**AC servo motor with holding brake, 3.5 kW**

**Who needs it**
- Machine builders with vertical and indexing axes, which must stay put when power fails.
- We make motors on our own press, winding and machining lines.

**Performance**
- 16.7 N m lasting and 50.1 N m for 3 s at 2,000 rpm; rated torque up to 3,000 rpm.
- Runs on our 200 V amplifier, which gives 22 A lasting and 70 A for 3 s and does not weaken the field.
- Rotor inertia of 60 to 100 kg cm².
- Brake holds 44 N m without power; 24 V supply, 2 A at most.
- Position is absolute over many turns and survives power-off, with a battery in the cabinet.

**Shaft loads**
- 2,058 N radial at the tip and 980 N axial allowed.
- Bearings last 20,000 h at 2,000 rpm under 1,000 N at the tip.

**Fit**
- 176 mm square flange, 114.3 h7 pilot 3 mm high, four M12 on a 200 mm circle.
- Shaft 35 +0.010/0 mm, 79 mm out from the flange face.
- Room for an optional 40 x 58 x 8 oil seal.
- Existing cables: MS 22-22 power, CM10 two-pin brake and ten-pin encoder connectors, all on top.
- At most 240 mm behind the flange face and 160 mm above the axis; otherwise within the flange's square.
- At most 25 kg, with threads for M8 lifting eyes.

**Environment**
- Air of 0 to 40 °C and coolant splash; IP67 except where the shaft comes out.
- Bolted to a metal plate of at least 300 x 300 x 20 mm.

**Business**
- 6,000 a year; works cost under €480.
- Tooling must pay back within two years.
- No soldering on the final line.
- Brake and position sensor can be changed without drawing the rotor.

The designer's answer:

### What the axis asks

Rated power is 16.7 N m x 209 rad/s = 3.5 kW. The hard cases are peak torque, 3,000 rpm on 200 V, and a radial load far out on the shaft.

The front bearing's centre is 97 mm behind the tip and the rear one 84 mm further. At 2,058 N the front bearing carries 2,058 x 181 / 84 = 4.4 kN and the rear one 2.4 kN. The mounting flange therefore holds the front bearing itself.

### Where the brake goes, and other choices

From the front: flange and bearing, stator, rear bearing, brake, encoder.

| Choice | Taken | Rejected | Why |
|---|---|---|---|
| Brake | Behind the rear bearing | Between the bearings | A 45 mm longer span would cut the front load to 3.6 kN, but changing the brake would mean opening the bearing system |
| Stator core | Twelve segments, wound singly | Closed rings | Only about 1.3 mm parts neighbouring coils at the slot's mouth, too little for a winding needle |
| Encoder | Two read heads, no bearings | Unit with bearings and coupling | The cost target; opposed heads average out run-out |
| Stator housing | Extruded frame | Cast can | One constant section needs no draft and a cheaper tool |

With one head, 0.01 mm of run-out at the 18 mm track radius would give 0.01 / 18 = 0.56 mrad of error.

### Torque within 200 volts

The rotor is 115.6 mm across its band in a 117 mm bore, a gap of 0.7 mm. Over the 56 mm stack, rated torque needs a surface shear of 16.7 / (2π x 0.0578² x 0.056) = 14 kPa, and the peak three times that.

Each coil has 38 turns of 1.3 mm wire. Back EMF at 3,000 rpm, cold, is an estimated 181 V; 42 turns would give 181 x 42 / 38 = 200 V and leave nothing for load. The price is current: at 0.9 N m/A hot, rated torque takes about 18.5 A. Two parallel paths put 18.5 / (2 x 1.33) = 7.0 A/mm² in the wire. Saturation brings the peak to an estimated 60 A.

Ten poles face twelve teeth, so cogging repeats every 6°. Two rows of magnets stand 3° apart to cancel most of it. At 3,000 rpm the 0.43 kg of magnets pull 375 N round the glass band, or 375 / (0.3 x 56) = 22 MPa.

### Holding a steel core in a hot aluminium frame

The frame is shrunk on with 0.09 mm of interference. Aluminium outgrows steel by 165 x 11.5e-6 = 0.0019 mm/K, so the grip is gone about 47 K above room temperature. Four pads stop the core and four dowels clock it; epoxy cast round them then carries the torque. At peak that is 50.1 / (4 x 0.08) = 157 N a pad, only 12 MPa of shear in its 4 mm dowel should the epoxy yield. The epoxy also leads the coils' heat to the iron.

### A shaft loaded far from its bearing

The front bearing is a 6208, clamped between the flange's shoulder and the front cover, so it takes axial load both ways. A 6206 slides at the rear under a 200 N wave washer, which lets the shaft grow.

Bending at the 35 mm step is 2,058 x 75 mm over that section, 37 MPa. The circlip groove sees 35 MPa before its notch effect of about three. With as much at the step, C45 sees 3 x 37 = 111 MPa, under half the 250 MPa or so that it stands in reversed bending.

### Holding 44 N m without power

Twelve springs of 127 N press the armature on a disc with two faces at 57.6 mm mean radius: 2 x 1,524 x 0.0576 x 0.35 = 61 N m. A friction of about 0.25 is enough for 44 N m. A 20-tooth spline drives the disc and spreads the load to 61 / 0.024 / 20 = 127 N a tooth.

The coil draws 24 / 16.8 = 1.4 A. Its pull over the 0.3 mm gap, hot and at low voltage, is an estimated 2,460 N against 1,524 N of springs.

### Pieces and how they are made

| Pieces | Material | Process and what it asks |
|---|---|---|
| Flange, rear bracket, brake cover, power box | Aluminium A356 | Gravity die cast: thick lobes would trap gas under pressure casting; draft and cored pockets; seats machined |
| Front cover, encoder spacer | Aluminium A380 | Pressure die cast, thin walls, little machining |
| Frame | Aluminium 6063-T6 | Extruded, sawn, bored |
| Stator and rotor sheets | M400-50A, 0.5 mm | Stamped |
| Insulators, connection ring | PPS-GF40 | Moulded; they touch the winding |
| Ring lid, coil cup | PBT-GF30 V0 | Moulded |
| Sensor carrier, encoder cover | PBT-GF30 | Moulded |
| Four bus bars | Copper | Blanked flat, rolled |
| Shaft | Steel C45 | Turned, milled, ground |
| Balance rings, armature, fixed plate | Mild steel S235 | Blanked, ground |
| Yoke | Mild steel S235 | Forged, turned, milled |
| Brake disc; lining | Steel C45; phenolic compound | Stamped and broached; moulded on, then faced |
| Brake hub | Sintered steel | Pressed to its spline |
| Brake springs | Spring steel | Coiled |
| Posts; disc hub; hub screw | 11SMnPb30; aluminium 6061-T6; stainless 303 | Turned |
| Box gasket | FKM | Die cut |
| Encoder board | FR4 | Etched, surface mounted |

Bearings, magnets, the other seals, code disc, receptacles and fasteners are bought. Seals are FKM, since the housing joints run at an estimated 106 to 116 °C.

### Leads without solder

Each receptacle arrives with its leads and a keyed plug. The power plug goes down through the box onto three blades of the bus bars. Its 2.5 mm² leads carry 18.5 / 2.5 = 7.4 A/mm². The earth lead is screwed to a bare boss. No lead joins a moving piece, so none has to flex in service.

### Building it and opening it again

1. Wind the segments, close and weld the ring, fit the bars, shrink on the frame and pot.
2. Press the finished rotor into the flange's bearing; fit the circlip and front cover.
3. Guide the stator over the rotor; add the rear bracket, then slide the brake hub over its key on the shaft and fit its circlip.
4. Power the brake open and slide it, in its cover, over the hub while turning the shaft.
5. Add the encoder, the power box and the receptacles.

For service the encoder comes off first, then the brake with its cover. The rotor stays in both bearings.

### Check against the brief

| Target | Verdict |
|---|---|
| 16.7 N m lasting | To be tested; winding estimated at 168 °C on a bright mounting plate, 180 - 168 = 12 K inside its wire's class, and at 148 °C on others |
| 50.1 N m for 3 s | To be tested; estimated available to about 2,800 rpm |
| Rated torque at 3,000 rpm on 200 V | To be tested; 181 V back EMF estimated |
| 22 A / 70 A | To be tested; 18.5 A / 60 A estimated |
| Inertia 60 to 100 kg cm² | Met: core about 55, magnets 13, shaft and brake parts the rest of about 80 |
| Brake 44 N m | To be tested; 61 N m at the lining's friction of 0.35 |
| Brake supply, 2 A | Met, 1.4 A |
| Absolute position | To be tested; a battery-fed counter keeps the turns |
| 2,058 N and 980 N | Met for strength: 111 of about 250 MPa in the shaft; 4.4 kN radial and 0.98 kN axial on a front bearing good for 19 kN static |
| 20,000 h at 1,000 N | To be worked out with the bearing maker, then tested, for the hot grease's life; by fatigue, (32.5 / 2.155)³ million turns is about 28,600 h |
| Flange, shaft, oil seal, connectors | Met: 176 mm, pilot 114.3 x 3, four 13.5 mm holes on 200; shaft 35 x 79; seal seat 58 x 8.3; receptacles all on top |
| 240 mm behind the flange, 160 mm above the axis | Met, 212 and 140.9 mm |
| Otherwise within 176 mm | Met, frame 175 mm |
| 25 kg, lifting eyes | Met, 22 kg at most; two M8 threads |
| 0 to 40 °C, IP67 | To be tested; the encoder board's plug and socket, good for only 85 °C, must give way to hotter-rated ones, as the housing joints reach 106 °C or more |
| €480, two-year payback | Not costed; pieces, labour and tooling must be added up for 6,000 a year; the encoder without bearings, extruded frame and segments serve it |
| No soldering; brake and sensor service | Met: every lead plugs or screws in, and the rotor stays put |

Weak spots, which stay open:
- Under the full 2,058 N the front bearing lasts only about 3,300 h; the buyer must say how long that load acts.
- On a bright mounting plate the winding could reach 168 °C, 13 K too hot for class 155 wire, so the stator coils are wound with class 180, which leaves 12 K and costs a little more. The first heat run must settle this. The PBT lid, good for 130 °C, and the power plug, good for 150 °C, sit on the winding's bars, so before release the lid must become PPS-GF40 and the plug one good for 168 °C; the PBT cup's heat must be worked out.
- The power plug is rated 20 A, little above 18.5 A; its successor must bear the amplifier's 22 A, and 70 A for 3 s.
- The flange may hide a shrinkage void in the step behind the pilot, so a first casting gets sectioned there.
- The read heads' pin layout must be checked against data sheets before boards are ordered.
- The brake has no hand release.

design.py (build123d, millimetres) builds the pieces and their assembly, and ends with product, the parts list, where each made piece names the folder of its shop programs. Its other words: bodies: what moves as one, the first standing still; joins: how the copies of a body hold; joints: a tree, each at 0 in the pose drawn; after: joints that move first; stops: copies that meet at the end of a range; springs: their two ends; cables: drawn only; order: each copy with the way it comes from, and how far; show: about six seconds of the product at work; stands: false if it is held, hung or bolted down; mounted: what a wall, door or bench holds; carries: the load of its use; yearly: how many are made in a year; spec: the ratings, loads, sizes and flows of such a product; drives: what moves each axis; tools: tool points with their payload. Part 1 of 3:

FILE: design.py
"""AC servo motor, 3.5 kW, 176 mm flange, with a spring-applied holding brake and an absolute encoder.

Pieces are built about the shaft's axis: z runs from the flange face toward the encoder, y is up,
and x is to the right as seen from the encoder. MOTOR lays that frame on the floor.
"""

import math
from functools import cache

from build123d import *


# Fits, threads and seals
PLAY = 0.03  # on the diameter, off the spigot or shaft
SPIGOT_PLAY = 0.06  # off the housings' spigots
GRIP, CORE_GRIP, FRAME_GRIP = 0.02, 0.05, 0.09  # interference on the diameter: small parts, rotor core, stator core
LEAD = 0.5  # lead-in chamfer
EDGE_BREAK = 0.4  # chamfer on the housings' cut edges that a hand meets
STOCK, DIE_STOCK, REAM_STOCK = 1.2, 0.5, 0.2  # machining stock on gravity and on pressure die castings, and in a drilled hole
DRAFT, CORE_DRAFT = 1, 2.5
SHUT_OFF = 4  # draft where the halves of a die shut on each other
PITCH = {2.5: 0.45, 3: 0.5, 4: 0.7, 5: 0.8, 6: 1, 8: 1.25}
TAP_DRILL = {2.5: 2.05, 3: 2.5, 4: 3.3, 5: 4.2, 6: 5, 8: 6.8}
CLEAR = {2.5: 2.9, 3: 3.4, 4: 4.5, 5: 5.5, 6: 6.6, 8: 9}
CAP_HEAD = {3: (5.5, 2.5), 4: (7, 3), 5: (8.5, 4), 8: (13, 6)}  # ISO 4762: across, key
LOCK_WASHER = {3: (6.2, 1.3, 0.8), 4: (7, 1.2, 1.2), 5: (9.2, 1.8, 1.2), 8: (14.8, 3, 2)}  # across, width, thickness
PLAIN_WASHER = {3: (7, 3.2, 0.5), 8: (14, 8.7, 1)}  # across, bore, thickness
SPIGOT_D, SMALL_SPIGOT_D, SPIGOT_L = 165, 72, 4.5
CORD, GROOVE_FROM, GROOVE_W, GROOVE_DEPTH = 1.5, 1.2, 2, 1.2  # O-rings on the spigots
CAP_SEAL_DEPTH, CAP_PLAY = 1.05, 0.25  # the moulded cover has more play, so its O-ring lies higher
GASKET_T, GASKET_GAP, BOX_GASKET_T, BOX_GASKET_GAP = 1, 0.8, 2, 1.6  # free and squeezed

# Lengths along the axis
FLANGE_T, FRAME_L, BRACKET_L, COVER_L, SEAT_H, SPACER_T, CAP_H = 18, 75, 29.5, 44, 7, 8, 30.5
BRACKET_Z = FLANGE_T + FRAME_L
COVER_Z = BRACKET_Z + BRACKET_L
SPACER_Z = COVER_Z + COVER_L + SEAT_H
CAP_Z = SPACER_Z + SPACER_T

# Flange: the 176 mm servo flange, with a 114.3 h7 pilot and four M12 bolts on a 200 circle
FLANGE_SIDE, FLANGE_CORNER_D, FLANGE_DRAFT = 176, 230, 1.2
MOUNT_R, MOUNT_D, MOUNT_ANGLES = 100, 13.5, (45, 135, 225, 315)
PILOT_D, PILOT_H = 114.3, 3
BOLT_R, BOLT_ANGLES, SIDE_BOLT_ANGLES, FREE_LOBES = 92, (30, 120, 210, 300), (150, 330), (60, 240)
FLANGE_NOTCH_W, FLANGE_NOTCH_DEPTH = 21, 11.5
RECESS_D, RECESS_Z = 109.5, 6.5  # room for the front cover
FLANGE_WEB, FLANGE_STEP_R, FLANGE_STEP_Z, FLANGE_HUB_R, FLANGE_HUB_Z, FLANGE_BORE_R = 6, 59.5, 11.5, 45, 30.5, 36
ROOM_R, RIB_W, LOBE_POCKET_D = 79.5, 3.5, 10.5  # room for the end windings, ribs and cored pockets

# Front cover
FRONT_COVER_D, FRONT_COVER_T = 109, 9.2
FRONT_NIP = 0.28  # the cover stands this far off the flange, so that its screws, at 2 N m, clamp even the narrowest bearing
FRONT_SCREW_R, FRONT_LUG_T, FRONT_NOTCH_W, FRONT_TAP = 48, 3.5, 11, 10.5
OIL_SEAT_D, OIL_SEAT_DEPTH, SHAFT_GAP_D, RELIEF_D, RELIEF_DEPTH = 58, 8.3, 41, 66, 2.3  # for the optional DIN 3760 seal 40 x 58 x 8
NOSE_CORE_R, NOSE_CORE_D = 36.4, 4  # cored holes behind the screws
POCKET_IN, POCKET_OUT, POCKET_ANGLE, POCKET_RIB, POCKET_DEPTH = 34, 50, 33, 5, 6

# Frame, rear bracket and brake cover share one outline: a square with hollowed corners
HALF, SHOULDER, FRAME_CORNER_R, CAST_CORNER_R = 87.5, 57, 88.5, 87
EDGE_R, CAST_EDGE_R, FRAME_BLEND_R, CAST_BLEND_R = 1.5, 2.2, 3, 7
TOP_GROOVES = ((0, 10, 86.5), (10, 15, 85.5), (17.7, 23, 84), (26, 31, 81.5), (33.5, 38.3, 78.5))
SIDE_GROOVE = ((30.5, 81), (35.5, 78.5), (40.5, 78.5))  # its floor
UNDER_GROOVE_INSET = 2.2  # the underside's grooves lie nearer the middle
FRAME_TAP = 19
EYE_Z, EYE_Y, EYE_TAP, EYE_DRILL, EYE_SINK_D = 47, 78.5, 16, 17.9, 9.5  # M8 for lifting eyes to DIN 580 or JIS B 1168
# Four ribs in the extrusion's hole are bored away but for a pad each: the core stops on the pads, and their dowels key it
PAD_ANGLES, PAD_W, PAD_R, MOUTH_L, UNDERCUT, UNDERCUT_L = (45, 135, 225, 315), 12, 76.5, 5.5, 0.4, 2.5
CORE_PIN_D, CORE_PIN_L, CORE_PIN_R = 4, 16, 80  # ISO 2338

# Rear bracket
WALL_FROM, WALL_TO, WALL_BORE_D, HUB_R, HUB_PROUD, RIB_H, RIB_TO = 19.8, 23.5, 52, 36, 2, 12, 54
WINDOW_W, WINDOW_FROM, WINDOW_TO, WINDOW_R, WINDOW_DEPTH = 26, 7.3, 17.3, 4.5, 11  # for the power plug
CREEP_RING_Z, CREEP_GROOVE_DEPTH = 9, 1.25  # an O-ring in the seat keeps the floating bearing from creeping round

# Power box
BOX_Z, BOX_SEAT_Y, BOX_SIDE, BOX_H = 98.8, 86.8, 43, 31.5
FOOT_W, FOOT_FROM, FOOT_TO, FOOT_T, FOOT_BLEND_R = 82, 0.7, 29.2, 8.5, 6  # from and to: along the bracket
BOX_SCREW_X, BOX_SCREW_ZS, BOX_SCREW_SEAT, BOX_TAP, SPOT_D = 36, (6.5, 24.5), 8, 9, 12
FOOT_INNER, PLINTH_H = 19, 2.7  # between the feet only a low plinth stands out from the rear wall
BOX_BORE_D, BOX_FLOOR, OVERHANG_GAP = 34, 4.5, 1.2
EARTH_Y, EARTH_PAD, EARTH_BOSS_D, EARTH_TAP, EARTH_TURN = 10.5, 12.5, 10, 7.5, 225
BOX_GASKET_RIM, BOX_GASKET_LIP, BOX_GASKET_PLAY = 3, 1, 0.3  # the lip steadies the plug

# Brake cover
COVER_INSET, NOTCH_R, NOTCH_DEPTH, SIDE_POCKET_R, SIDE_POCKET_L, SIDE_POCKET_DRAFT = 0.5, 9.8, 11.5, 8, 12.5, 3
BRAKE_BOLT_R, BRAKE_BOLT_ANGLES = 71, (30, 150, 270)
COVER_ROOM_R, YOKE_SEAT_FROM, COVER_FLOOR, BRAKE_WAY_L = 81.4, 30, 39, 24
SEAT_HALF, SEAT_CORNER_R, SEAT_BLEND_R, SEAT_DRAFT = 43.3, 52, 1.5, 1.8

# Receptacles: MS3102A22-22P for power, CM10 for the brake and the encoder
POWER_FLANGE, POWER_FLANGE_T, POWER_HOLES, POWER_H = 40.5, 3, 31.75, 21.8
POWER_THREAD_D, POWER_PITCH, POWER_BORE_D, POWER_STUB_D, POWER_STUB_L = 34.9, 25.4 / 18, 31.3, 31.5, 8  # 1 3/8-18 UNEF
POWER_PIN_D, POWER_PIN_GAP, POWER_TAIL, POWER_TAP = 3.6, 10.2, 11, 8
SIGNAL_FLANGE, SIGNAL_FLANGE_T, SIGNAL_HOLES, SIGNAL_BARREL_D, SIGNAL_BORE_D = 23, 1.8, 17.5, 15.9, 13.2
SIGNAL_STUB_D, SIGNAL_STUB_L, SIGNAL_TAIL, SIGNAL_PIN_D, SIGNAL_HOLE_D, SIGNAL_TAP = 12, 5, 8, 1, 13, 6
BRAKE_PLUG_X, BRAKE_PLUG_Z, BRAKE_SEAT_Y, BRAKE_PLUG_H, BRAKE_FLAT = 44, 23, 85.9, 10.2, 27
ENCODER_PLUG_Z, ENCODER_SEAT_Y, ENCODER_PLUG_H = 18, 41.2, 8.9
BRAKE_PINS = ((-2, 0), (2, 0))
ENCODER_PINS = (*[(x, y) for y in (-2.4, 2.4) for x in (-2.4, 0, 2.4)], *[(x, 0) for x in (-3.6, -1.2, 1.2, 3.6)])

# Encoder spacer and cover
SPACER_HALF, SPACER_CORNER_R, CAP_HALF, CAP_CORNER_R, CAP_FOOT_T = 42.7, 51.3, 42.2, 50.6, 6.5
ENCODER_SCREW_R, SPACER_SCREW_ANGLES, CAP_SCREW_ANGLES = 46.5, (41, 131, 221, 311), (56, 146, 236, 326)
CAP_D, CAP_EDGE_R, CAP_NOTCH_R, CAP_WALL = 78, 2.5, 4.4, 2.8
SPACER_EDGE_R, CAP_FOOT_EDGE_R = 1.4, 0.6
CAP_GROOVE_R = 39.3  # cores out the foot
CAP_PILOT_L, CAP_RIB_W, CAP_RIB_Y, CAP_RIB_FROM = 6, 4, 34, 6.5  # ribs keep the receptacle's screw holes blind
SPACER_TAP, SPACER_ROOM_R, SPACER_WEB_FROM, SPACER_WEB_TO = 8, 32.5, 0.5, 3.5
SPACER_POST_FROM, BOARD_TAP = -2, 6.5  # the board's threads are blind, to keep brake dust out
SEAL_D, SEAL_W, SEAL_BOSS_R, SEAL_FROM, SEAL_BOSS_TO = 26, 7, 16.5, -4, 5.2

# Bearings: bore, outside, width, and the diameters between which the seals lie.
# The front one lasts 20,000 h at 2,000 rpm under 1,130 N on the shaft's tip, and 3,300 h under the full 2,058 N that is allowed there.
FRONT_BEARING, FRONT_BEARING_Z = (40, 80, 18, 52.5, 68), 9  # 6208
REAR_BEARING, REAR_BEARING_Z = (30, 62, 16, 40.5, 52), 94  # 6206
FRONT_SEAT_PLAY, REAR_SEAT_PLAY, SEAT_CORNER = 0.01, 0.02, 0.5  # H6 for the clamped ring, G6 for the one that slides
FRONT_COVER_Z = RECESS_Z - FRONT_NIP
FRONT_NOSE_L = FRONT_BEARING_Z - FRONT_COVER_Z
WAVE_D, WAVE_BORE, WAVE_T, WAVE_H = 61, 52.3, 0.8, 2.8
FRONT_CLIP = (37.5, 1.75, 1.85, 4.4, 6, 2.5, 5, 5.6)  # DIN 471 40: groove, thickness, slot, width, lug, hole, lug width, gap
HUB_CLIP = (26.6, 1.5, 1.6, 3.2, 4.7, 2, 4, 4.2)  # DIN 471 28

# Stator: twelve T-shaped segments that lock by tongue and groove
STACK_Z, STACK_L, LAMINATION_T = 32, 56, 0.5
LAYERS, TEETH = round(STACK_L / LAMINATION_T), 12
STATOR_BORE_D, TOOTH_W, SHOE_ANGLE, SHOE_TIP, TOOTH_FROM, TOOTH_TO = 117, 14, 13.5, 1.2, 61, 72.5
TONGUE_AT, TONGUE_R = 78.8, 1.3
PIN_PLAY, WELD_ROOM = 0.05, 0.6  # the welds lie sunk, in the floor of each back's keyway and in a vee at each joint
PAPER_T, PAPER_ROOM, PAPER_CUFF, WIRE_D, COIL_TURNS, COIL_BUILD = 0.18, 0.22, 10.3, 1.3, 38, 7.8
LINER_T, LINER_L, LINER_DRAFT, BRIDGE_T, INNER_CHEEK_H, OUTER_CHEEK_H, PHASE_GAP = 1, 4, 0.55, 2, 10.3, 12, 0.4
BUTTRESS_W, BUTTRESS_T, PEG_AT, PEG_D, PEG_H = 12, 1.2, 72.4, 1.5, 2
RESIN_R = 78.5  # the potting's two ends stay inside the housings' spigots
TOOTH_ANGLES = [360 / TEETH * (k + 0.5) for k in range(TEETH)]

# Connection ring: four copper strips stand on edge in its grooves, under a lid. Three end in the blades of a keyed socket.
RING_IN, RING_OUT, RING_FLOOR, RING_H, BAR_GROOVE_W, LEAD_HOLE_D = 56, 75, 1.5, 4.5, 1.1, 1.6
BAR_T, BAR_H, BAR_BEND_R, BAR_FLAT, BAR_TAIL = 0.8, 3, 1, 1.2, 4  # the tail is in degrees
TAG_W, TAG_H, TAG_OFFSET = 3, 6.8, 5  # a tag for each coil end, so many degrees off its tooth
BAR_RS = {phase: 59 + 3.5 * k for k, phase in enumerate(("U", "V", "W", "Star"))}
BLADE_W, BLADE_ROOT, BLADE_FROM, BLADE_TO, BLADE_XS = 4.8, 2, 69.8, 76.5, {"U": 5, "V": 0, "W": -5}  # DIN 46244 tabs 4.8 x 0.8
PLUG_W, PLUG_T, PLUG_L, PLUG_PLAY, PLUG_KEY, PLUG_KEY_X = 17, 7.2, 24, 0.3, 1, 2.5
LID_T, LID_PLAY, LID_SKIRT_FROM = 1.3, 0.1, 2
RING_Z = STACK_Z + STACK_L + OUTER_CHEEK_H
LID_FROM = RING_FLOOR + PLUG_T + PLUG_PLAY
BLADE_Z = (RING_FLOOR + LID_FROM) / 2

# Rotor: ten poles, in two rows that are offset by half a cogging period
POLES, CORE_D, MAGNET_T, MAGNET_ARC, SKEW, BAND_T = 10, 108, 3.5, 30, 3, 0.3
PIP_H, TAB_W, TAB_H, CORE_HOLE_R, CORE_HOLE_D, CORE_HOLES = 0.8, 6, 2.3, 36, 6, 5
BALANCE_D, BALANCE_T = 107.8, 3  # a solid ring ends the core on each side, and is drilled to balance it in two planes
ROTOR_LAYERS = round((STACK_L - 2 * BALANCE_T) / LAMINATION_T)

# Shaft: a plain 35 +0.010 end, 79 from the flange face
SHAFT_D, SHAFT_OUT, SHAFT_USABLE = 35, 79, 75
COLLAR_D, CORE_SEAT_D, SHOULDER_D, HUB_SEAT_D, NECK_D, SEAL_LAND_D, TAIL_D = 49, 45, 37, 28, 20, 15, 13
CORE_SEAT_TO, HUB_SEAT_TO, NECK_TO, SEAL_LAND_TO, TAIL_TO = 89, 139, 165, 178.5, 184.5
CENTRE_D, TAIL_CENTRE_D, TAIL_TAP = 7, 4.5, 7.5
TAIL_PIN_D, TAIL_PIN_L, TAIL_PIN_R, TAIL_PIN_SUNK = 2, 6, 4.25, 4  # ISO 2338; it clocks the code disc to the rotor's poles
KEY_W, KEY_H, KEY_L, KEY_SUNK, KEY_PROUD, KEY_Z = 8, 7, 20, 4, 3.3, 122  # DIN 6885 A

# Brake: two faces x 12 springs of 127 N x 57.6 mm give 61 N m at the lining's friction of 0.35, and the rated 44 N m down to 0.25
BRAKE_D, YOKE_T, YOKE_BORE_D, ARMATURE_T, ARMATURE_BORE_D, PLATE_T, PLATE_BORE_D, AIR_GAP = 155, 24, 50, 7.8, 62, 5.8, 84, 0.3
COIL_IN, COIL_OUT, COIL_DEPTH, FORGE_DRAFT, FORGE_STOCK = 44, 64, 16, 7, 1.5
CUP_T, CUP_PLAY, CUP_NOTCH_W = 1.2, 0.1, 6  # the coil's insulating cup
COIL_SUNK = 0.8  # the coil and the cup's rim, with the stubs of its gates, lie in the potting below the pole faces
DISC_D, DISC_T, DISC_HOLES, DISC_HOLE_R, DISC_HOLE_D = 123, 3, 12, 54.5, 4
LINING_D, LINING_BORE_D, LINING_T = 127.5, 102, 1.4
SPLINE_TEETH, SPLINE_D, SPLINE_H, SPLINE_FLANK, SPLINE_CORNER_R = 20, 48, 2.4, 30, 0.4
SPLINE_PLAY, SPLINE_TIP_PLAY = 0.12, 0.25  # 0.3 degrees of backlash
HUB_L, HUB_NOSE_D, HUB_NOSE_L, HUB_LEAD_D, HUB_LEAD_L = 24, 40, 9, 42, 4  # the lead-in lifts a disc that has dropped 2
POST_R, POST_ANGLES, POST_D, POST_EDGE, POST_PLAY, SINK_D = 69.5, (90, 210, 330), 10, 0.3, 0.2, 13.44
SPRING_R, SPRING_D, SPRING_WIRE, SPRING_COILS, SPRING_FREE, SPRING_POCKET_D, SPRING_POCKET_L = 70.5, 9, 1.6, 7, 24.7, 9.5, 19
SPRING_SPREAD = 10  # a spring stands so many degrees to each side of every post and bolt
COIL_SOCKET_W, COIL_SOCKET_T, COIL_SOCKET_FROM, COIL_SOCKET_TO, COIL_SOCKET_WALL = 7.9, 5.4, 51, 64, 0.9
COIL_PLUG_L, COIL_PLUG_IN, COIL_SLOT_W, COIL_SLOT_FROM = 14, 7, 8, 36
SPRING_ANGLES = sorted(a + side * SPRING_SPREAD for a in POST_ANGLES + BRAKE_BOLT_ANGLES for side in (-1, 1))
SPRING_L = SPRING_POCKET_L + AIR_GAP
POST_L = DISC_T + 2 * LINING_T + ARMATURE_T + AIR_GAP
YOKE_Z = COVER_Z + COVER_FLOOR - YOKE_T
ARMATURE_Z = YOKE_Z - AIR_GAP - ARMATURE_T
DISC_Z = ARMATURE_Z - LINING_T - DISC_T
PLATE_Z = YOKE_Z - POST_L - PLATE_T
HUB_Z = REAR_BEARING_Z + REAR_BEARING[2]
HUB_CLIP_Z = HUB_Z + HUB_L + 0.1  # the sintered hub may come this much too long

# Encoder: two reflective read heads face each other across the disc, so that the mean of their angles is free of its run-out and of the shaft's sway.
# Each bears 0.4 of offset and 0.5 more or less gap. A solid magnet in the hub screw's head gives the turn counter about 95 mT.
DISC_HUB_D, DISC_HUB_BORE_L, DISC_HUB_WEB, DISC_FLANGE_D, DISC_FLANGE_T, SOCKET_ROOM_D = 18, 5, 2.8, 28, 2, 14
CODE_DISC_D, CODE_DISC_BORE, CODE_DISC_T, TRACK_R, CHIP_H, READ_GAP = 44, 20, 1, 18, 0.9, 1.75
HUB_SCREW_AF, HUB_SCREW_HEAD, HUB_SCREW_L, COUNT_MAGNET_D, COUNT_MAGNET_T = 8, 4, 8, 6, 2.5
CARRIER_D, CARRIER_H, CARRIER_WALL, CARRIER_HOLE_D, CARRIER_BOSS_D = 63.5, 12, 2, 46, 7
BOARD_D, BOARD_T, BOARD_FLAT_Y, BOARD_HOLE_D, BOARD_SCREW_R, BOARD_SCREW_ANGLES = 63, 1.6, 23.5, 3.2, 27, (30, 150, 270)
BOARD_PIN_D, BOARD_PIN_L, BOARD_PIN_SUNK, BOARD_PIN_ANGLES = 3, 20, 5.5, (210, 330)  # ISO 2338; they place the board on the spacer
SOCKET_W, SOCKET_L, SOCKET_H, SOCKET_Y, SOCKET_PITCH, SOCKET_WAYS = 10.75, 4.05, 4.25, 18.5, 1.25, 6  # JST GH
BOARD_Z = CAP_Z + CARRIER_H
DISC_HUB_Z = TAIL_TO - DISC_HUB_BORE_L
DISC_SEAT = BOARD_Z - CHIP_H - READ_GAP - CODE_DISC_T - DISC_HUB_Z
HUB_SCREW_Z = TAIL_TO + DISC_HUB_WEB
POSTS = BOARD_SCREW_ANGLES + BOARD_PIN_ANGLES

UP = (Align.CENTER, Align.CENTER, Align.MIN)
DOWN = (Align.CENTER, Align.CENTER, Align.MAX)
FLIP = Rot(180, 0, 0)
ON_TOP = Rot(-90, 0, 0)  # a piece's z points up, and its y toward the flange
MOTOR = Pos(0, 0, FLANGE_SIDE / 2) * Rot(90, 0, 0)


def polar(r, angle):
    return r * math.cos(math.radians(angle)), r * math.sin(math.radians(angle))


def circle_of(r, angles, z=0):
    return [Pos(*polar(r, a), z) for a in angles]


def square_of(side):
    return [(x * side / 2, y * side / 2) for x in (-1, 1) for y in (-1, 1)]


def lean(depth, angle=CORE_DRAFT):
    return depth * math.tan(math.radians(angle))


def section(points, rounded=(), radius=1.5):
    """Half section (r, z) to revolve; the corners whose numbers are in rounded get the radius."""
    with BuildSketch() as sketch:
        with BuildLine():
            Polyline(*points, close=True)
        make_face()
        if rounded:
            fillet([sketch.vertices().sort_by_distance((*points[i], 0))[0] for i in rounded], radius)
    return Plane.XZ * sketch.sketch


def stock_over(contour, way):
    """What the lathe takes off a contour that looks along way."""
    far = way * (max(way * z for _, z in contour) + 2)
    return section([*contour, (contour[-1][0], far), (contour[0][0], far)])


def spigot(d, face, way, reach):
    """Contour of a spigot's tip, lead-in and seat, and of the joint face out to reach."""
    r, tip = (d - SPIGOT_PLAY) / 2, face + way * SPIGOT_L
    return [(r - SPIGOT_L, tip), (r - LEAD, tip), (r, tip - way * LEAD), (r, face), (reach, face)]


def spigot_groove(d, face, way, depth=GROOVE_DEPTH):
    """Corners of a spigot's O-ring groove."""
    near, far = face + way * GROOVE_FROM, face + way * (GROOVE_FROM + GROOVE_W)
    return [(d / 2 - depth, near), (d / 2 - depth, far), (d / 2 + 1, far), (d / 2 + 1, near)]


def cast_ring(outer, inner, root, tip):
    """Section of a ring that stands from root to tip, with draft on both walls."""
    h = abs(tip - root)
    return section([(inner, tip), (outer, tip), (outer + lean(h), root), (inner - lean(h), root)])


def clipped_square(half, corner_r, blend=EDGE_R):
    with BuildSketch() as sketch:
        Rectangle(2 * half, 2 * half)
        Circle(corner_r, mode=Mode.INTERSECT)
        fillet(sketch.vertices(), blend)
    return sketch.sketch


def housing_outline(corner_r=CAST_CORNER_R, blend=CAST_BLEND_R, edge=CAST_EDGE_R, inset=0.0):
    half, shoulder = HALF - inset, SHOULDER - inset
    with BuildSketch() as sketch:
        Circle(corner_r - inset)
        Rectangle(2 * shoulder + 30, 2 * shoulder + 30, mode=Mode.INTERSECT)
        Rectangle(2 * half, 2 * shoulder)
        Rectangle(2 * shoulder, 2 * half)
        corners = sketch.vertices()
        fillet([v for v in corners if math.hypot(v.X, v.Y) < BOLT_R], blend)
        fillet([v for v in sketch.vertices() if math.hypot(v.X, v.Y) > MOUNT_R], edge)
    return sketch.sketch


def corner_notches(radius, angles):
    """Notches round the housing bolts, open to both faces of their lobe."""
    size = 4 * radius
    with BuildSketch() as sketch:
        for x, y in (polar(BOLT_R, a) for a in angles):
            with Locations((x + math.copysign(size / 2 - radius, x), y + math.copysign(size / 2 - radius, y))):
                RectangleRounded(size, size, radius)
    return sketch.sketch


def tapped(d, depth):
    """A blind tapped hole that goes down from z = 0: thread, run-out and drill point."""
    r, floor = TAP_DRILL[d] / 2, depth + 2 * PITCH[d]
    with BuildPart() as hole:
        revolve(section([(0, 0), (d / 2, 0), (d / 2, -depth), (r, -depth), (r, -floor), (0, -floor - lean(r, 20))]), Axis.Z)
    return hole.part


def reamed(d, sunk):
    """A blind hole for a dowel that is pressed so deep, going down from z = 0: reamed, with the drill's end beyond."""
    r, drill_r = (d - GRIP) / 2, (d - REAM_STOCK) / 2
    reach, floor = sunk + LEAD, sunk + 2 * LEAD
    with BuildPart() as hole:
        revolve(section([(0, 0), (r, 0), (r, -reach), (drill_r, -reach), (drill_r, -floor), (0, -floor - lean(drill_r, 20))]), Axis.Z)
    return hole.part


def core_pin(d, depth):
    """A cored hole that goes down from z = 0."""
    with BuildPart() as pin:
        Cone(d / 2 - lean(depth), d / 2, depth, align=DOWN)
    return pin.part


def face_at(part, z):
    """The largest flat face at that height."""
    return part.faces().filter_by(Plane.XY).filter_by_position(Axis.Z, z - 0.01, z + 0.01).sort_by(SortBy.AREA)[-1]


def bearing_seat(bearing, play, mouth, floor, shoulder_r):
    r = (bearing[1] + play) / 2
    return [(r + LEAD, mouth), (r, mouth + LEAD), (r, floor - SEAT_CORNER), (r - SEAT_CORNER, floor), (shoulder_r, floor)]


# ---------------------------------------------------------------- housings

FLANGE_FRONT = [(RECESS_D / 2 - 2, -PILOT_H), (PILOT_D / 2 - LEAD, -PILOT_H), ((PILOT_D - 0.01) / 2, LEAD - PILOT_H), ((PILOT_D - 0.01) / 2, 0), (FLANGE_CORNER_D / 2 + 1, 0)]
FLANGE_BORE = [(RECESS_D / 2 + EDGE_BREAK, -PILOT_H), (RECESS_D / 2, EDGE_BREAK - PILOT_H), (RECESS_D / 2, RECESS_Z),
               *bearing_seat(FRONT_BEARING, FRONT_SEAT_PLAY, RECESS_Z, FRONT_BEARING_Z + FRONT_BEARING[2], FRONT_BEARING[4] / 2)]
FLANGE_REAR = spigot(SPIGOT_D, FLANGE_T, 1, FLANGE_CORNER_D / 2 + 1)


def flange_notches():
    """Notches for the bolt heads."""
    x, y = polar(BOLT_R, BOLT_ANGLES[0])
    with BuildSketch() as sketch:
        with PolarLocations(0, 4):
            with Locations((x + FLANGE_NOTCH_W / 2, y)):
                SlotCenterToCenter(FLANGE_NOTCH_W, FLANGE_NOTCH_W)
    return sketch.sketch


@cache
def flange_casting():
    back, nose, tip = FLANGE_T + STOCK, -PILOT_H - STOCK, FLANGE_T + SPIGOT_L + STOCK
    recess_r, bore_r, shoulder = RECESS_D / 2 - STOCK, FRONT_BEARING[1] / 2 - STOCK, FRONT_BEARING_Z + FRONT_BEARING[2] - STOCK
    with BuildPart() as casting:
        extrude(Plane.XY.offset(back) * clipped_square(FLANGE_SIDE / 2, FLANGE_CORNER_D / 2), amount=-back - STOCK, taper=FLANGE_DRAFT)
        revolve(cast_ring(PILOT_D / 2 + STOCK, recess_r - 1, -STOCK, nose), Axis.Z)
        revolve(cast_ring(SPIGOT_D / 2 + STOCK, ROOM_R - 1, back, tip), Axis.Z)
        Cylinder(FLANGE_HUB_R + 2, FLANGE_HUB_Z, align=UP)
        # room for the end windings, round the bearing's hub
        revolve(section([(FLANGE_HUB_R, FLANGE_HUB_Z), (FLANGE_HUB_R + lean(FLANGE_HUB_Z - FLANGE_STEP_Z), FLANGE_STEP_Z), (FLANGE_STEP_R, FLANGE_STEP_Z), (FLANGE_STEP_R + 0.5, FLANGE_WEB),
                         (ROOM_R - lean(tip - FLANGE_WEB), FLANGE_WEB), (ROOM_R, tip), (ROOM_R, FLANGE_HUB_Z)], (1, 2, 3, 4)), Axis.Z, mode=Mode.SUBTRACT)
        with BuildSketch(Plane.XY.offset(FLANGE_WEB)):  # ribs
            with PolarLocations((FLANGE_HUB_R + ROOM_R) / 2 + 0.5, 8, 22.5):
                Rectangle(ROOM_R - FLANGE_HUB_R + 1, RIB_W + 1)
        extrude(amount=FLANGE_STEP_Z - FLANGE_WEB + 3, taper=4)
        with Locations(*circle_of(FRONT_SCREW_R, MOUNT_ANGLES, FLANGE_STEP_Z)):  # bosses for the front cover's screws
            Cone(6, 6 - lean(10), 10, align=UP)
        # recess and bearing bore, as cored
        revolve(section([(0, nose), (recess_r, nose), (recess_r - lean(RECESS_Z - STOCK - nose, 3), RECESS_Z - STOCK), (bore_r, RECESS_Z - STOCK), (bore_r - lean(shoulder - RECESS_Z, 2.2), shoulder),
                         (FLANGE_BORE_R + 0.3, shoulder), (FLANGE_BORE_R, FLANGE_HUB_Z), (0, FLANGE_HUB_Z)]), Axis.Z, mode=Mode.SUBTRACT)
        extrude(Plane.XY.offset(-STOCK) * flange_notches(), amount=FLANGE_NOTCH_DEPTH + STOCK, taper=3, mode=Mode.SUBTRACT)
        with Locations(*circle_of(MOUNT_R, MOUNT_ANGLES, back)):
            add(core_pin(MOUNT_D - 2 * STOCK, back + STOCK), mode=Mode.SUBTRACT)
        with Locations(*circle_of(BOLT_R, SIDE_BOLT_ANGLES + FREE_LOBES, back)):
            add(core_pin(LOBE_POCKET_D, back - FLANGE_WEB), mode=Mode.SUBTRACT)
    return casting.part


def make_flange():
    with BuildPart() as flange:
        add(flange_casting())
        revolve(stock_over(FLANGE_FRONT, -1), Axis.Z, mode=Mode.SUBTRACT)
        revolve(stock_over(FLANGE_BORE, -1), Axis.Z, mode=Mode.SUBTRACT)
        revolve(stock_over(FLANGE_REAR, 1), Axis.Z, mode=Mode.SUBTRACT)
        revolve(section(spigot_groove(SPIGOT_D, FLANGE_T, 1)), Axis.Z, mode=Mode.SUBTRACT)
        with Locations(*circle_of(MOUNT_R, MOUNT_ANGLES, FLANGE_T), *[p * FLIP for p in circle_of(MOUNT_R, MOUNT_ANGLES)]):
            CounterSinkHole(MOUNT_D / 2, MOUNT_D / 2 + EDGE_BREAK, FLANGE_T, 90)
        with Locations(*circle_of(BOLT_R, BOLT_ANGLES)):
            Hole(CLEAR[8] / 2)
        with Locations(*[p * FLIP for p in circle_of(FRONT_SCREW_R, MOUNT_ANGLES, RECESS_Z)]):
            add(tapped(5, FRONT_TAP), mode=Mode.SUBTRACT)
        for z in (0, FLANGE_T):
            chamfer(face_at(flange.part, z).outer_wire().edges(), EDGE_BREAK)
    return flange.part


NOSE_R = (FRONT_BEARING[1] - 2 * PLAY) / 2
FRONT_COVER_BACK = [(RELIEF_D / 2 - 1, FRONT_NOSE_L), (NOSE_R - 0.3, FRONT_NOSE_L), (NOSE_R, FRONT_NOSE_L - 0.3), (NOSE_R, 0), (FRONT_COVER_D / 2 + 1, 0)]
OIL_SEAT = [(OIL_SEAT_D / 2 + LEAD, -FRONT_COVER_T), (OIL_SEAT_D / 2, LEAD - FRONT_COVER_T), (OIL_SEAT_D / 2, OIL_SEAT_DEPTH - FRONT_COVER_T),
            (SHAFT_GAP_D / 2, OIL_SEAT_DEPTH - FRONT_COVER_T), (SHAFT_GAP_D / 2, FRONT_NOSE_L - RELIEF_DEPTH + 1), (SHAFT_GAP_D / 2 - 1, FRONT_NOSE_L - RELIEF_DEPTH + 1)]


@cache
def front_cover_casting():
    face, nose, relief = -FRONT_COVER_T, FRONT_NOSE_L + DIE_STOCK, FRONT_NOSE_L - RELIEF_DEPTH
    seat_r, floor, gap_r = OIL_SEAT_D / 2 - 0.3, OIL_SEAT_DEPTH - FRONT_COVER_T - DIE_STOCK, SHAFT_GAP_D / 2 - DIE_STOCK
    with BuildPart() as casting:
        revolve(section([(FRONT_COVER_D / 2, DIE_STOCK), (FRONT_COVER_D / 2 - lean(DIE_STOCK - face, 1.6), face), (seat_r, face), (seat_r - DIE_STOCK, floor), (gap_r, floor), (gap_r - 0.2, relief),
                         (RELIEF_D / 2 - 0.3, relief), (RELIEF_D / 2, nose), (NOSE_R + DIE_STOCK, nose), (NOSE_R + DIE_STOCK + 0.1, DIE_STOCK)]), Axis.Z)
        with BuildSketch(Plane.XY.offset(face)) as pockets:
            with PolarLocations(0, 4):
                Polygon((0, 0), polar(FRONT_COVER_D, -POCKET_ANGLE), polar(FRONT_COVER_D, POCKET_ANGLE), align=None)
            Circle(POCKET_OUT, mode=Mode.INTERSECT)
            Circle(POCKET_IN, mode=Mode.SUBTRACT)
            with PolarLocations(0, 2, angular_range=180):
                Rectangle(FRONT_COVER_D, POCKET_RIB, mode=Mode.SUBTRACT)
            fillet(pockets.vertices(), 2.5)
        extrude(amount=POCKET_DEPTH, taper=10, mode=Mode.SUBTRACT)
        with BuildSketch(Plane.XY.offset(face)):  # notches for the screw heads
            with PolarLocations(FRONT_SCREW_R + FRONT_NOTCH_W / 2, 4, MOUNT_ANGLES[0]):
                SlotCenterToCenter(FRONT_NOTCH_W, FRONT_NOTCH_W)
        extrude(amount=FRONT_COVER_T - FRONT_LUG_T, taper=4.5, mode=Mode.SUBTRACT)
        with Locations(*circle_of(NOSE_CORE_R, MOUNT_ANGLES, nose)):
            add(core_pin(NOSE_CORE_D, FRONT_COVER_T - 1), mode=Mode.SUBTRACT)
    return casting.part


def make_front_cover():
    with BuildPart() as cover:
        add(front_cover_casting())
        revolve(stock_over(FRONT_COVER_BACK, 1), Axis.Z, mode=Mode.SUBTRACT)
        revolve(stock_over(OIL_SEAT, -1), Axis.Z, mode=Mode.SUBTRACT)
        with Locations(*circle_of(FRONT_SCREW_R, MOUNT_ANGLES)):
            Hole(CLEAR[5] / 2)
    return cover.part


def frame_profile():
    with BuildSketch() as profile:
        add(housing_outline(FRAME_CORNER_R, FRAME_BLEND_R, EDGE_R))
        for side in (-1, 1):
            for start, end, floor in TOP_GROOVES:
                with Locations((side * (start + end) / 2, HALF)):
                    Rectangle(end - start, 2 * (HALF - floor), mode=Mode.SUBTRACT)
            for turn, inset in ((90, 0), (180, UNDER_GROOVE_INSET), (270, 0)):
                groove = [(SIDE_GROOVE[0][0], HALF + 1), *SIDE_GROOVE, (SIDE_GROOVE[-1][0], HALF + 1)]
                Polygon(*[(side * (x - inset), y) for x, y in groove[::side]], rotation=turn, align=None, mode=Mode.SUBTRACT)
        with BuildSketch(mode=Mode.SUBTRACT) as hole:
            Circle(BORE_R - DIE_STOCK)
            with PolarLocations(BORE_R, len(PAD_ANGLES), PAD_ANGLES[0]):
                Rectangle(2 * (BORE_R - PAD_R), PAD_W, mode=Mode.SUBTRACT)
            fillet(hole.vertices(), 1.5)
    return profile.sketch


BORE_R, PAD_TO = SPIGOT_D / 2, STACK_Z - FLANGE_T
FRAME_MOUTH = [(BORE_R + LEAD, 0), (BORE_R, LEAD), (BORE_R, MOUTH_L), (PAD_R - 1, MOUTH_L)]
FRAME_BORE = [(BORE_R + LEAD, FRAME_L), (BORE_R, FRAME_L - LEAD), (BORE_R, PAD_TO + UNDERCUT_L), (BORE_R + UNDERCUT, PAD_TO + UNDERCUT_L / 2), (BORE_R + UNDERCUT, PAD_TO), (PAD_R - 1, PAD_TO)]
EYES = [Pos(side * SHOULDER, side * EYE_Y, EYE_Z) * Rot(0, side * 90, 0) for side in (-1, 1)]


def eye_hole():
    """Countersunk, tapped, and drilled with a flat floor."""
    r, drill_r = 8 / 2, TAP_DRILL[8] / 2
    with BuildPart() as hole:
        revolve(section([(0, 0), (EYE_SINK_D / 2, 0), (r, r - EYE_SINK_D / 2), (r, -EYE_TAP), (drill_r, -EYE_TAP), (drill_r, -EYE_DRILL), (0, -EYE_DRILL)]), Axis.Z)
    return hole.part


def make_frame():
    with BuildPart() as frame:
        extrude(frame_profile(), amount=FRAME_L)
        revolve(stock_over(FRAME_MOUTH, -1), Axis.Z, mode=Mode.SUBTRACT)
        revolve(stock_over(FRAME_BORE, 1), Axis.Z, mode=Mode.SUBTRACT)
        with Locations(*circle_of(CORE_PIN_R, PAD_ANGLES)):
            Hole((CORE_PIN_D - GRIP) / 2)
        with Locations(*[p * FLIP for p in circle_of(BOLT_R, BOLT_ANGLES)], *circle_of(BOLT_R, BOLT_ANGLES + SIDE_BOLT_ANGLES, FRAME_L)):
            add(tapped(8, FRAME_TAP), mode=Mode.SUBTRACT)
        with Locations(*EYES):
            add(eye_hole(), mode=Mode.SUBTRACT)
    return frame.part


LOBE_REACH = math.ceil(math.hypot(HALF, SHOULDER))
BRACKET_FRONT = spigot(SPIGOT_D, 0, -1, LOBE_REACH)
BRACKET_REAR = spigot(SPIGOT_D, BRACKET_L, 1, LOBE_REACH)
BRACKET_BORE = bearing_seat(REAR_BEARING, REAR_SEAT_PLAY, -HUB_PROUD, WALL_FROM, WALL_BORE_D / 2 - 1)
BOX_SCREWS = [(side * BOX_SCREW_X, z) for side in (-1, 1) for z in BOX_SCREW_ZS]
BRACKET_RIBS = 8
CREEP_GROOVE = (REAR_BEARING[1] + 2 * CREEP_GROOVE_DEPTH, CREEP_RING_Z - GROOVE_W / 2, CREEP_RING_Z + GROOVE_W / 2)  # diameter, from, to


@cache
def bracket_casting():
    front, rear, bore_r = -SPIGOT_L - STOCK, BRACKET_L + SPIGOT_L + STOCK, REAR_BEARING[1] / 2 - STOCK
    wall, floor = WALL_FROM - 0.5, WALL_FROM - STOCK
    with BuildPart() as casting:
        extrude(Plane.XY.offset(-STOCK) * housing_outline(), amount=BRACKET_L + 2 * STOCK, taper=DRAFT)
        revolve(cast_ring(SPIGOT_D / 2 + STOCK, ROOM_R - 1, -STOCK, front), Axis.Z)
        revolve(cast_ring(SPIGOT_D / 2 + STOCK, ROOM_R - 1, BRACKET_L + STOCK, rear), Axis.Z)
        # rooms for the winding and for the brake's plate, on either side of the bearing wall
        revolve(section([(0, front), (ROOM_R, front), (ROOM_R - lean(wall - front, 2.1), wall), (0, wall)], (2,)), Axis.Z, mode=Mode.SUBTRACT)
        revolve(section([(0, rear), (ROOM_R, rear), (ROOM_R - lean(rear - WALL_TO, 2.7), WALL_TO), (0, WALL_TO)], (2,), 1), Axis.Z, mode=Mode.SUBTRACT)
        with Locations((0, 0, wall)):
            Cone(HUB_R + lean(wall + HUB_PROUD), HUB_R, wall + HUB_PROUD, rotation=(180, 0, 0), align=UP)
        with BuildSketch(Plane.XY.offset(wall)):  # ribs, which end inside the connection ring
            with PolarLocations((HUB_R - 2 + RIB_TO) / 2, BRACKET_RIBS):
                Rectangle(RIB_TO - HUB_R + 2, RIB_W + 1.5)
        extrude(amount=-RIB_H, taper=3)
        revolve(section([(0, -HUB_PROUD), (bore_r, -HUB_PROUD), (bore_r - lean(floor + HUB_PROUD, 2.2), floor), (WALL_BORE_D / 2 + 0.4, floor), (WALL_BORE_D / 2, WALL_TO), (0, WALL_TO)]), Axis.Z, mode=Mode.SUBTRACT)
        with Locations(*[p * FLIP for p in circle_of(BOLT_R, FREE_LOBES, -STOCK)]):
            add(core_pin(LOBE_POCKET_D, BRACKET_L - 4), mode=Mode.SUBTRACT)
        with BuildSketch(Plane.XY.offset(-STOCK)):  # stock on the power box's seat
            with Locations((0, HALF)):
                Rectangle(FOOT_W - 2, 2)
        extrude(amount=BRACKET_L + 2 * STOCK, taper=DRAFT)
    return casting.part


def make_rear_bracket():
    with BuildPart() as bracket:
        add(bracket_casting())
        for contour, face, way in ((BRACKET_FRONT, 0, -1), (BRACKET_REAR, BRACKET_L, 1)):
            revolve(stock_over(contour, way), Axis.Z, mode=Mode.SUBTRACT)
            revolve(section(spigot_groove(SPIGOT_D, face, way)), Axis.Z, mode=Mode.SUBTRACT)
        revolve(stock_over(BRACKET_BORE, -1), Axis.Z, mode=Mode.SUBTRACT)
        with Locations((0, 0, CREEP_RING_Z)):
            Cylinder(CREEP_GROOVE[0] / 2, GROOVE_W, mode=Mode.SUBTRACT)
        with Locations(*circle_of(BOLT_R, BOLT_ANGLES + SIDE_BOLT_ANGLES)):
            Hole(CLEAR[8] / 2)
        with Locations(Pos(0, BOX_SEAT_Y, BRACKET_L / 2) * ON_TOP):  # flat for the power box
            Box(FOOT_W + 1, BRACKET_L + 2, 2, align=UP, mode=Mode.SUBTRACT)
        with BuildSketch(Pos(0, BOX_SEAT_Y, (WINDOW_FROM + WINDOW_TO) / 2) * ON_TOP):
            RectangleRounded(WINDOW_W, WINDOW_TO - WINDOW_FROM, WINDOW_R)
        extrude(amount=-WINDOW_DEPTH, mode=Mode.SUBTRACT)
        with Locations(*[Pos(x, BOX_SEAT_Y, z) * ON_TOP for x, z in BOX_SCREWS]):
            add(tapped(5, BOX_TAP), mode=Mode.SUBTRACT)
    return bracket.part


COVER_FRONT = [(COVER_ROOM_R - 1, 0), (LOBE_REACH, 0)]
COVER_MOUTH = [(SPIGOT_D / 2 + LEAD, 0), (SPIGOT_D / 2, LEAD), (SPIGOT_D / 2, SPIGOT_L + 0.5), (COVER_ROOM_R - 1, SPIGOT_L + 0.5)]
YOKE_SEAT = [(BRAKE_D / 2 + LEAD, YOKE_SEAT_FROM), (BRAKE_D / 2, YOKE_SEAT_FROM + LEAD), (BRAKE_D / 2, COVER_FLOOR), (SMALL_SPIGOT_D / 2 - 3, COVER_FLOOR)]
SEAT_FACE = [(SMALL_SPIGOT_D / 2 - 3, COVER_L + SEAT_H), (SEAT_CORNER_R + 1, COVER_L + SEAT_H)]
SEAT_BORE = [(SMALL_SPIGOT_D / 2 + LEAD, COVER_L + SEAT_H), (SMALL_SPIGOT_D / 2, COVER_L + SEAT_H - LEAD), (SMALL_SPIGOT_D / 2, COVER_FLOOR - 2), (SMALL_SPIGOT_D / 2 - 3, COVER_FLOOR - 2)]
BRAKE_PLUG = Pos(BRAKE_PLUG_X, BRAKE_SEAT_Y, BRAKE_PLUG_Z) * ON_TOP


def side_pockets():
    """Room for the heads of the bracket's bolts."""
    with BuildPart() as pockets:
        extrude(Plane.XY.offset(-STOCK) * corner_notches(SIDE_POCKET_R, SIDE_BOLT_ANGLES), amount=SIDE_POCKET_L + STOCK, taper=SIDE_POCKET_DRAFT)
    return pockets.part

@cache
def cover_casting():
    floor, top, seat_r, bore_r = COVER_FLOOR - STOCK, COVER_L + SEAT_H + STOCK, BRAKE_D / 2 - STOCK, SMALL_SPIGOT_D / 2 - STOCK
    with BuildPart() as casting:
        extrude(Plane.XY.offset(-STOCK) * housing_outline(inset=COVER_INSET), amount=COVER_L + STOCK, taper=DRAFT)
        extrude(Plane.XY.offset(COVER_L) * corner_notches(NOTCH_R, BOLT_ANGLES), amount=-NOTCH_DEPTH, taper=2.8, mode=Mode.SUBTRACT)
        fillet(casting.faces().sort_by(Axis.Z)[-1].edges(), 1.2)
        extrude(Plane.XY.offset(COVER_L) * clipped_square(SEAT_HALF, SEAT_CORNER_R), amount=SEAT_H + STOCK, taper=SEAT_DRAFT)  # seat for the encoder
        rear_face = casting.faces().filter_by(Plane.XY).filter_by_position(Axis.Z, COVER_L, COVER_L)[0]
        fillet(rear_face.inner_wires()[0].edges(), SEAT_BLEND_R)
        # room for the brake
        revolve(section([(0, -STOCK), (COVER_ROOM_R, -STOCK), (COVER_ROOM_R - lean(YOKE_SEAT_FROM, 1.2), YOKE_SEAT_FROM), (seat_r, YOKE_SEAT_FROM), (seat_r - lean(floor - YOKE_SEAT_FROM), floor),
                         (bore_r, floor), (bore_r - 0.6, top), (0, top)], (2,)), Axis.Z, mode=Mode.SUBTRACT)
        add(side_pockets(), mode=Mode.SUBTRACT)
        with Locations(*[p * FLIP for p in circle_of(BOLT_R, FREE_LOBES[1:], -STOCK)]):
            add(core_pin(LOBE_POCKET_D, COVER_L - 4), mode=Mode.SUBTRACT)
    return casting.part


def make_brake_cover():
    with BuildPart() as cover:
        add(cover_casting())
        for contour, way in ((COVER_FRONT, -1), (COVER_MOUTH, -1), (YOKE_SEAT, -1), (SEAT_FACE, 1), (SEAT_BORE, 1)):
            revolve(stock_over(contour, way), Axis.Z, mode=Mode.SUBTRACT)
        with Locations(*circle_of(BOLT_R, BOLT_ANGLES), *circle_of(BRAKE_BOLT_R, BRAKE_BOLT_ANGLES, COVER_L)):
            Hole(CLEAR[8] / 2)
        with Locations(*circle_of(ENCODER_SCREW_R, SPACER_SCREW_ANGLES, COVER_L + SEAT_H)):
            add(tapped(4, SPACER_TAP), mode=Mode.SUBTRACT)
        with BuildSketch(BRAKE_PLUG):  # flat, lead way and screw holes for the brake receptacle
            with Locations((BRAKE_FLAT / 2, 0)):
                RectangleRounded(2 * BRAKE_FLAT, BRAKE_FLAT, 4)
        extrude(amount=2, mode=Mode.SUBTRACT)
        with Locations(BRAKE_PLUG):
            Cylinder(SIGNAL_HOLE_D / 2, BRAKE_WAY_L, align=DOWN, mode=Mode.SUBTRACT)
            with Locations(*square_of(SIGNAL_HOLES)):
                add(tapped(2.5, SIGNAL_TAP), mode=Mode.SUBTRACT)
        for z in (0, COVER_L + SEAT_H):
            chamfer(face_at(cover.part, z).outer_wire().edges(), EDGE_BREAK)
    return cover.part


def along_box(z):
    """A place along the bracket, as y of the power box, which stands on z = 0 under its receptacle."""
    return BOX_Z - BRACKET_Z - z


BOX_WINDOW_Y, BOX_WINDOW_L = along_box((WINDOW_FROM + WINDOW_TO) / 2), WINDOW_TO - WINDOW_FROM
BOX_HOLES = [(x, along_box(z)) for x, z in BOX_SCREWS]


def round_window(margin):
    with BuildSketch() as sketch:
        RectangleRounded(WINDOW_W + 2 * margin, BOX_WINDOW_L + 2 * margin, WINDOW_R + margin)
    return sketch.sketch


@cache
def box_casting():
    foot_y, foot_l = along_box((FOOT_FROM + FOOT_TO) / 2), FOOT_TO - FOOT_FROM
    with BuildPart() as casting:
        with BuildSketch(Plane.XY.offset(OVERHANG_GAP)):
            RectangleRounded(BOX_SIDE, BOX_SIDE, 2)
        extrude(amount=BOX_H + STOCK - OVERHANG_GAP, taper=DRAFT)
        with BuildSketch(Plane.XY.offset(OVERHANG_GAP)) as plinth:
            with Locations((0, foot_y)):
                RectangleRounded(FOOT_W, foot_l, 2)
        extrude(amount=PLINTH_H - OVERHANG_GAP, taper=1.8)
        extrude(plinth.sketch, amount=-OVERHANG_GAP - STOCK, taper=5)
        with BuildSketch(Plane.XY.offset(OVERHANG_GAP)):  # feet
            with Locations(*[(side * (FOOT_W / 2 + FOOT_INNER) / 2, foot_y) for side in (-1, 1)]):
                RectangleRounded(FOOT_W / 2 - FOOT_INNER, foot_l, 2)
        extrude(amount=FOOT_T - OVERHANG_GAP, taper=1.8)
        with BuildSketch(Plane.XZ.offset(-along_box(FOOT_FROM + 0.3))):  # blends between the feet and the walls
            wall = BOX_SIDE / 2 - lean(FOOT_T + FOOT_BLEND_R, DRAFT)
            with Locations((0, FOOT_T + FOOT_BLEND_R / 2)):
                Rectangle(2 * (wall + FOOT_BLEND_R), FOOT_BLEND_R)
            with Locations(*[(side * (wall + FOOT_BLEND_R), FOOT_T + FOOT_BLEND_R) for side in (-1, 1)]):
                Circle(FOOT_BLEND_R, mode=Mode.SUBTRACT)
        extrude(amount=along_box(FOOT_FROM + 0.3) + wall - 0.1)
        with Locations((0, 0, BOX_H + STOCK)):
            add(core_pin(BOX_BORE_D, BOX_H + STOCK - BOX_FLOOR), mode=Mode.SUBTRACT)
        with BuildSketch(Plane.XY.offset(BOX_FLOOR)):  # boss for the earth lug, tied to the wall
            SlotCenterPoint((0, EARTH_Y + 1.5), (0, EARTH_Y), EARTH_BOSS_D)
        extrude(amount=EARTH_PAD - BOX_FLOOR, taper=4)
        with BuildSketch(Plane.XY.offset(-STOCK)):  # window for the plug
            with Locations((0, BOX_WINDOW_Y)):
                RectangleRounded(WINDOW_W - 4, BOX_WINDOW_L, WINDOW_R)
        extrude(amount=BOX_FLOOR + STOCK, taper=4.5, mode=Mode.SUBTRACT)
    return casting.part


def make_power_box():
    with BuildPart() as box:
        add(box_casting())
        split(bisect_by=Plane.XY, keep=Keep.TOP)
        split(bisect_by=Plane.XY.offset(BOX_H), keep=Keep.BOTTOM)
        extrude(Pos(0, BOX_WINDOW_Y) * round_window(BOX_GASKET_RIM + BOX_GASKET_PLAY), amount=BOX_GASKET_GAP, mode=Mode.SUBTRACT)  # recess for the gasket
        with BuildSketch(Plane.XY.offset(BOX_SCREW_SEAT)):  # spot faces, open to the side
            with Locations(*[(x + math.copysign(SPOT_D / 2, x), y) for x, y in BOX_HOLES]):
                SlotCenterToCenter(SPOT_D, SPOT_D)
        extrude(amount=2, mode=Mode.SUBTRACT)
        with Locations(*BOX_HOLES):
            Hole(CLEAR[5] / 2)
        with Locations(*[(x, y, BOX_H) for x, y in square_of(POWER_HOLES)]):
            add(tapped(3, POWER_TAP), mode=Mode.SUBTRACT)
        with Locations((0, EARTH_Y, EARTH_PAD)):
            add(tapped(4, EARTH_TAP), mode=Mode.SUBTRACT)
    return box.part


def make_box_gasket():
    with BuildPart() as gasket:
        extrude(round_window(BOX_GASKET_RIM) - round_window(-BOX_GASKET_LIP), amount=BOX_GASKET_T)
    return gasket.part


# ---------------------------------------------------------------- stator

JOINT_ANGLE = 180 / TEETH


def slot_edge(x):
    """How far a coil or its insulator may reach from the middle of its tooth."""
    return lean(x, JOINT_ANGLE) - PHASE_GAP


def make_stator_lamination():
    outer_r, bore_r = (SPIGOT_D + FRAME_GRIP) / 2, STATOR_BORE_D / 2
    back = JOINT_ANGLE - math.degrees(WELD_ROOM / outer_r)
    flank = [polar(bore_r, SHOE_ANGLE), polar(bore_r + SHOE_TIP, SHOE_ANGLE), (TOOTH_FROM, TOOTH_W / 2), (TOOTH_TO, TOOTH_W / 2), (TOOTH_TO, lean(TOOTH_TO, JOINT_ANGLE)),
             polar(outer_r - WELD_ROOM, JOINT_ANGLE), polar(outer_r, back)]
    with BuildPart() as lamination:
        with BuildSketch():
            with BuildLine():
                Polyline(*flank)
                Polyline(*[(x, -y) for x, y in flank])
                CenterArc((0, 0), bore_r, -SHOE_ANGLE, 2 * SHOE_ANGLE)
                CenterArc((0, 0), outer_r, -back, 2 * back)
            make_face()
            with Locations(polar(TONGUE_AT, JOINT_ANGLE)):
                Circle(TONGUE_R - PLAY)
            with Locations(polar(TONGUE_AT, -JOINT_ANGLE)):
                Circle(TONGUE_R, mode=Mode.SUBTRACT)
            SlotCenterPoint((outer_r, 0), (CORE_PIN_R - WELD_ROOM, 0), CORE_PIN_D + PIN_PLAY, mode=Mode.SUBTRACT)  # keyway
        extrude(amount=LAMINATION_T)
    return lamination.part


LINER_FROM, LINER_TO, LINER_CORE = TOOTH_FROM + PAPER_ROOM, TOOTH_TO - PAPER_ROOM, TOOTH_W / 2 + PAPER_ROOM
WINDING_FROM, WINDING_TO, WINDING_CORE = LINER_FROM + LINER_T, LINER_TO - LINER_T, LINER_CORE + LINER_T


def make_slot_paper():
    """Lines half a slot. Its cuffs wrap the cheeks, and part the end turns from the iron and from their neighbours."""
    with BuildPart() as paper:
        with BuildSketch():
            Polygon((TOOTH_FROM, TOOTH_W / 2), (TOOTH_TO, TOOTH_W / 2), *[(x, slot_edge(x) + PHASE_GAP - PLAY) for x in (TOOTH_TO, TOOTH_FROM)], align=None)
            offset(amount=-PAPER_T, kind=Kind.INTERSECTION, mode=Mode.SUBTRACT)
        extrude(amount=STACK_L / 2 + PAPER_CUFF, both=True)
        with Locations(Pos(0, 0, STACK_L / 2), FLIP * Pos(0, 0, STACK_L / 2)):  # the leaf on the tooth's flank ends under the bridges
            Box(SPIGOT_D, 2 * LINER_CORE, PAPER_CUFF, align=UP, mode=Mode.SUBTRACT)
    return paper.part


def make_insulator():
    """One end of a bobbin: the bridge lies on the end of the tooth, z = 0, and two short skirts reach into the slot papers."""
    with BuildPart() as insulator:
        with BuildSketch(mode=Mode.PRIVATE) as cheeks:
            with Locations(((LINER_FROM + WINDING_FROM) / 2, 0)):
                Rectangle(LINER_T, 2 * slot_edge(TOOTH_FROM))
            with Locations(((LINER_TO + WINDING_TO) / 2, 0)):
                Rectangle(LINER_T, 2 * slot_edge(WINDING_TO))
        with BuildSketch(mode=Mode.PRIVATE) as backed:  # a buttress behind each cheek
            add(cheeks.sketch)
            with Locations((LINER_FROM - BUTTRESS_T / 2, 0), (LINER_TO + BUTTRESS_T / 2, 0)):
                Rectangle(BUTTRESS_T, BUTTRESS_W)
        inner, outer = backed.faces().sort_by(Axis.X)
        extrude(inner, amount=INNER_CHEEK_H, dir=(0, 0, 1), taper=LINER_DRAFT)
        extrude(outer, amount=OUTER_CHEEK_H, dir=(0, 0, 1), taper=LINER_DRAFT)
        with Locations((PEG_AT, 0, OUTER_CHEEK_H)):  # peg for the connection ring
            Cone(PEG_D / 2, PEG_D / 2 - lean(PEG_H), PEG_H, align=UP)
        with BuildSketch(Plane.YZ.offset(LINER_FROM + LINER_T / 2)) as bridge:
            Rectangle(2 * WINDING_CORE, BRIDGE_T, align=(Align.CENTER, Align.MIN))
            fillet(bridge.vertices().group_by(Axis.Y)[-1], BRIDGE_T - 0.2)
        extrude(amount=LINER_TO - LINER_FROM - LINER_T)
        with BuildSketch():
            add(cheeks.sketch)
            with Locations(((TOOTH_FROM + TOOTH_TO) / 2, 0)):
                Rectangle(LINER_TO - LINER_FROM, 2 * WINDING_CORE)
            Rectangle(SPIGOT_D, 2 * LINER_CORE, mode=Mode.SUBTRACT)
        extrude(amount=LINER_L, dir=(0, 0, -1), taper=LINER_DRAFT)
    return insulator.part


def make_stator_coil():
    """38 turns of 1.39 over the enamel, in six nested layers of six with two more on the outer side, fill two thirds of a window 9.1 wide and 8.1 to 10.5 high; the turns are drawn as one body"""
    core_l, corner = STACK_L + 2 * BRIDGE_T, BRIDGE_T - 0.2
    with BuildPart() as coil:
        with BuildSketch(Plane.YZ.offset(WINDING_FROM)):
            RectangleRounded(2 * (WINDING_CORE + COIL_BUILD), core_l + 2 * COIL_BUILD, corner + COIL_BUILD)
            RectangleRounded(2 * WINDING_CORE, core_l, corner, mode=Mode.SUBTRACT)
        extrude(amount=WINDING_TO - WINDING_FROM)
    return coil.part


def slot_filling():
    """The resin round one coil, inside its papers and between its cheeks, about the middle of the stack."""
    with BuildPart() as filling:
        for start, end, reach in ((WINDING_FROM, WINDING_TO, STACK_L / 2 + PAPER_CUFF), (LINER_FROM, LINER_TO, STACK_L / 2 - LINER_L)):
            with BuildSketch():
                Polygon(*[(x, side * (lean(x, JOINT_ANGLE) - PAPER_ROOM)) for x, side in ((start, -1), (end, -1), (end, 1), (start, 1))], align=None)
            extrude(amount=reach, both=True)
        Box(SPIGOT_D, 2 * LINER_CORE, STACK_L, mode=Mode.SUBTRACT)  # the tooth
        with Locations(*[turn * Pos(0, 0, STACK_L / 2 - LINER_L) for turn in (Rot(), FLIP)]):  # the skirts and bridges
            Box(SPIGOT_D, 2 * WINDING_CORE, LINER_L + BRIDGE_T, align=UP, mode=Mode.SUBTRACT)
        add(make_stator_coil(), mode=Mode.SUBTRACT)
    return filling.part
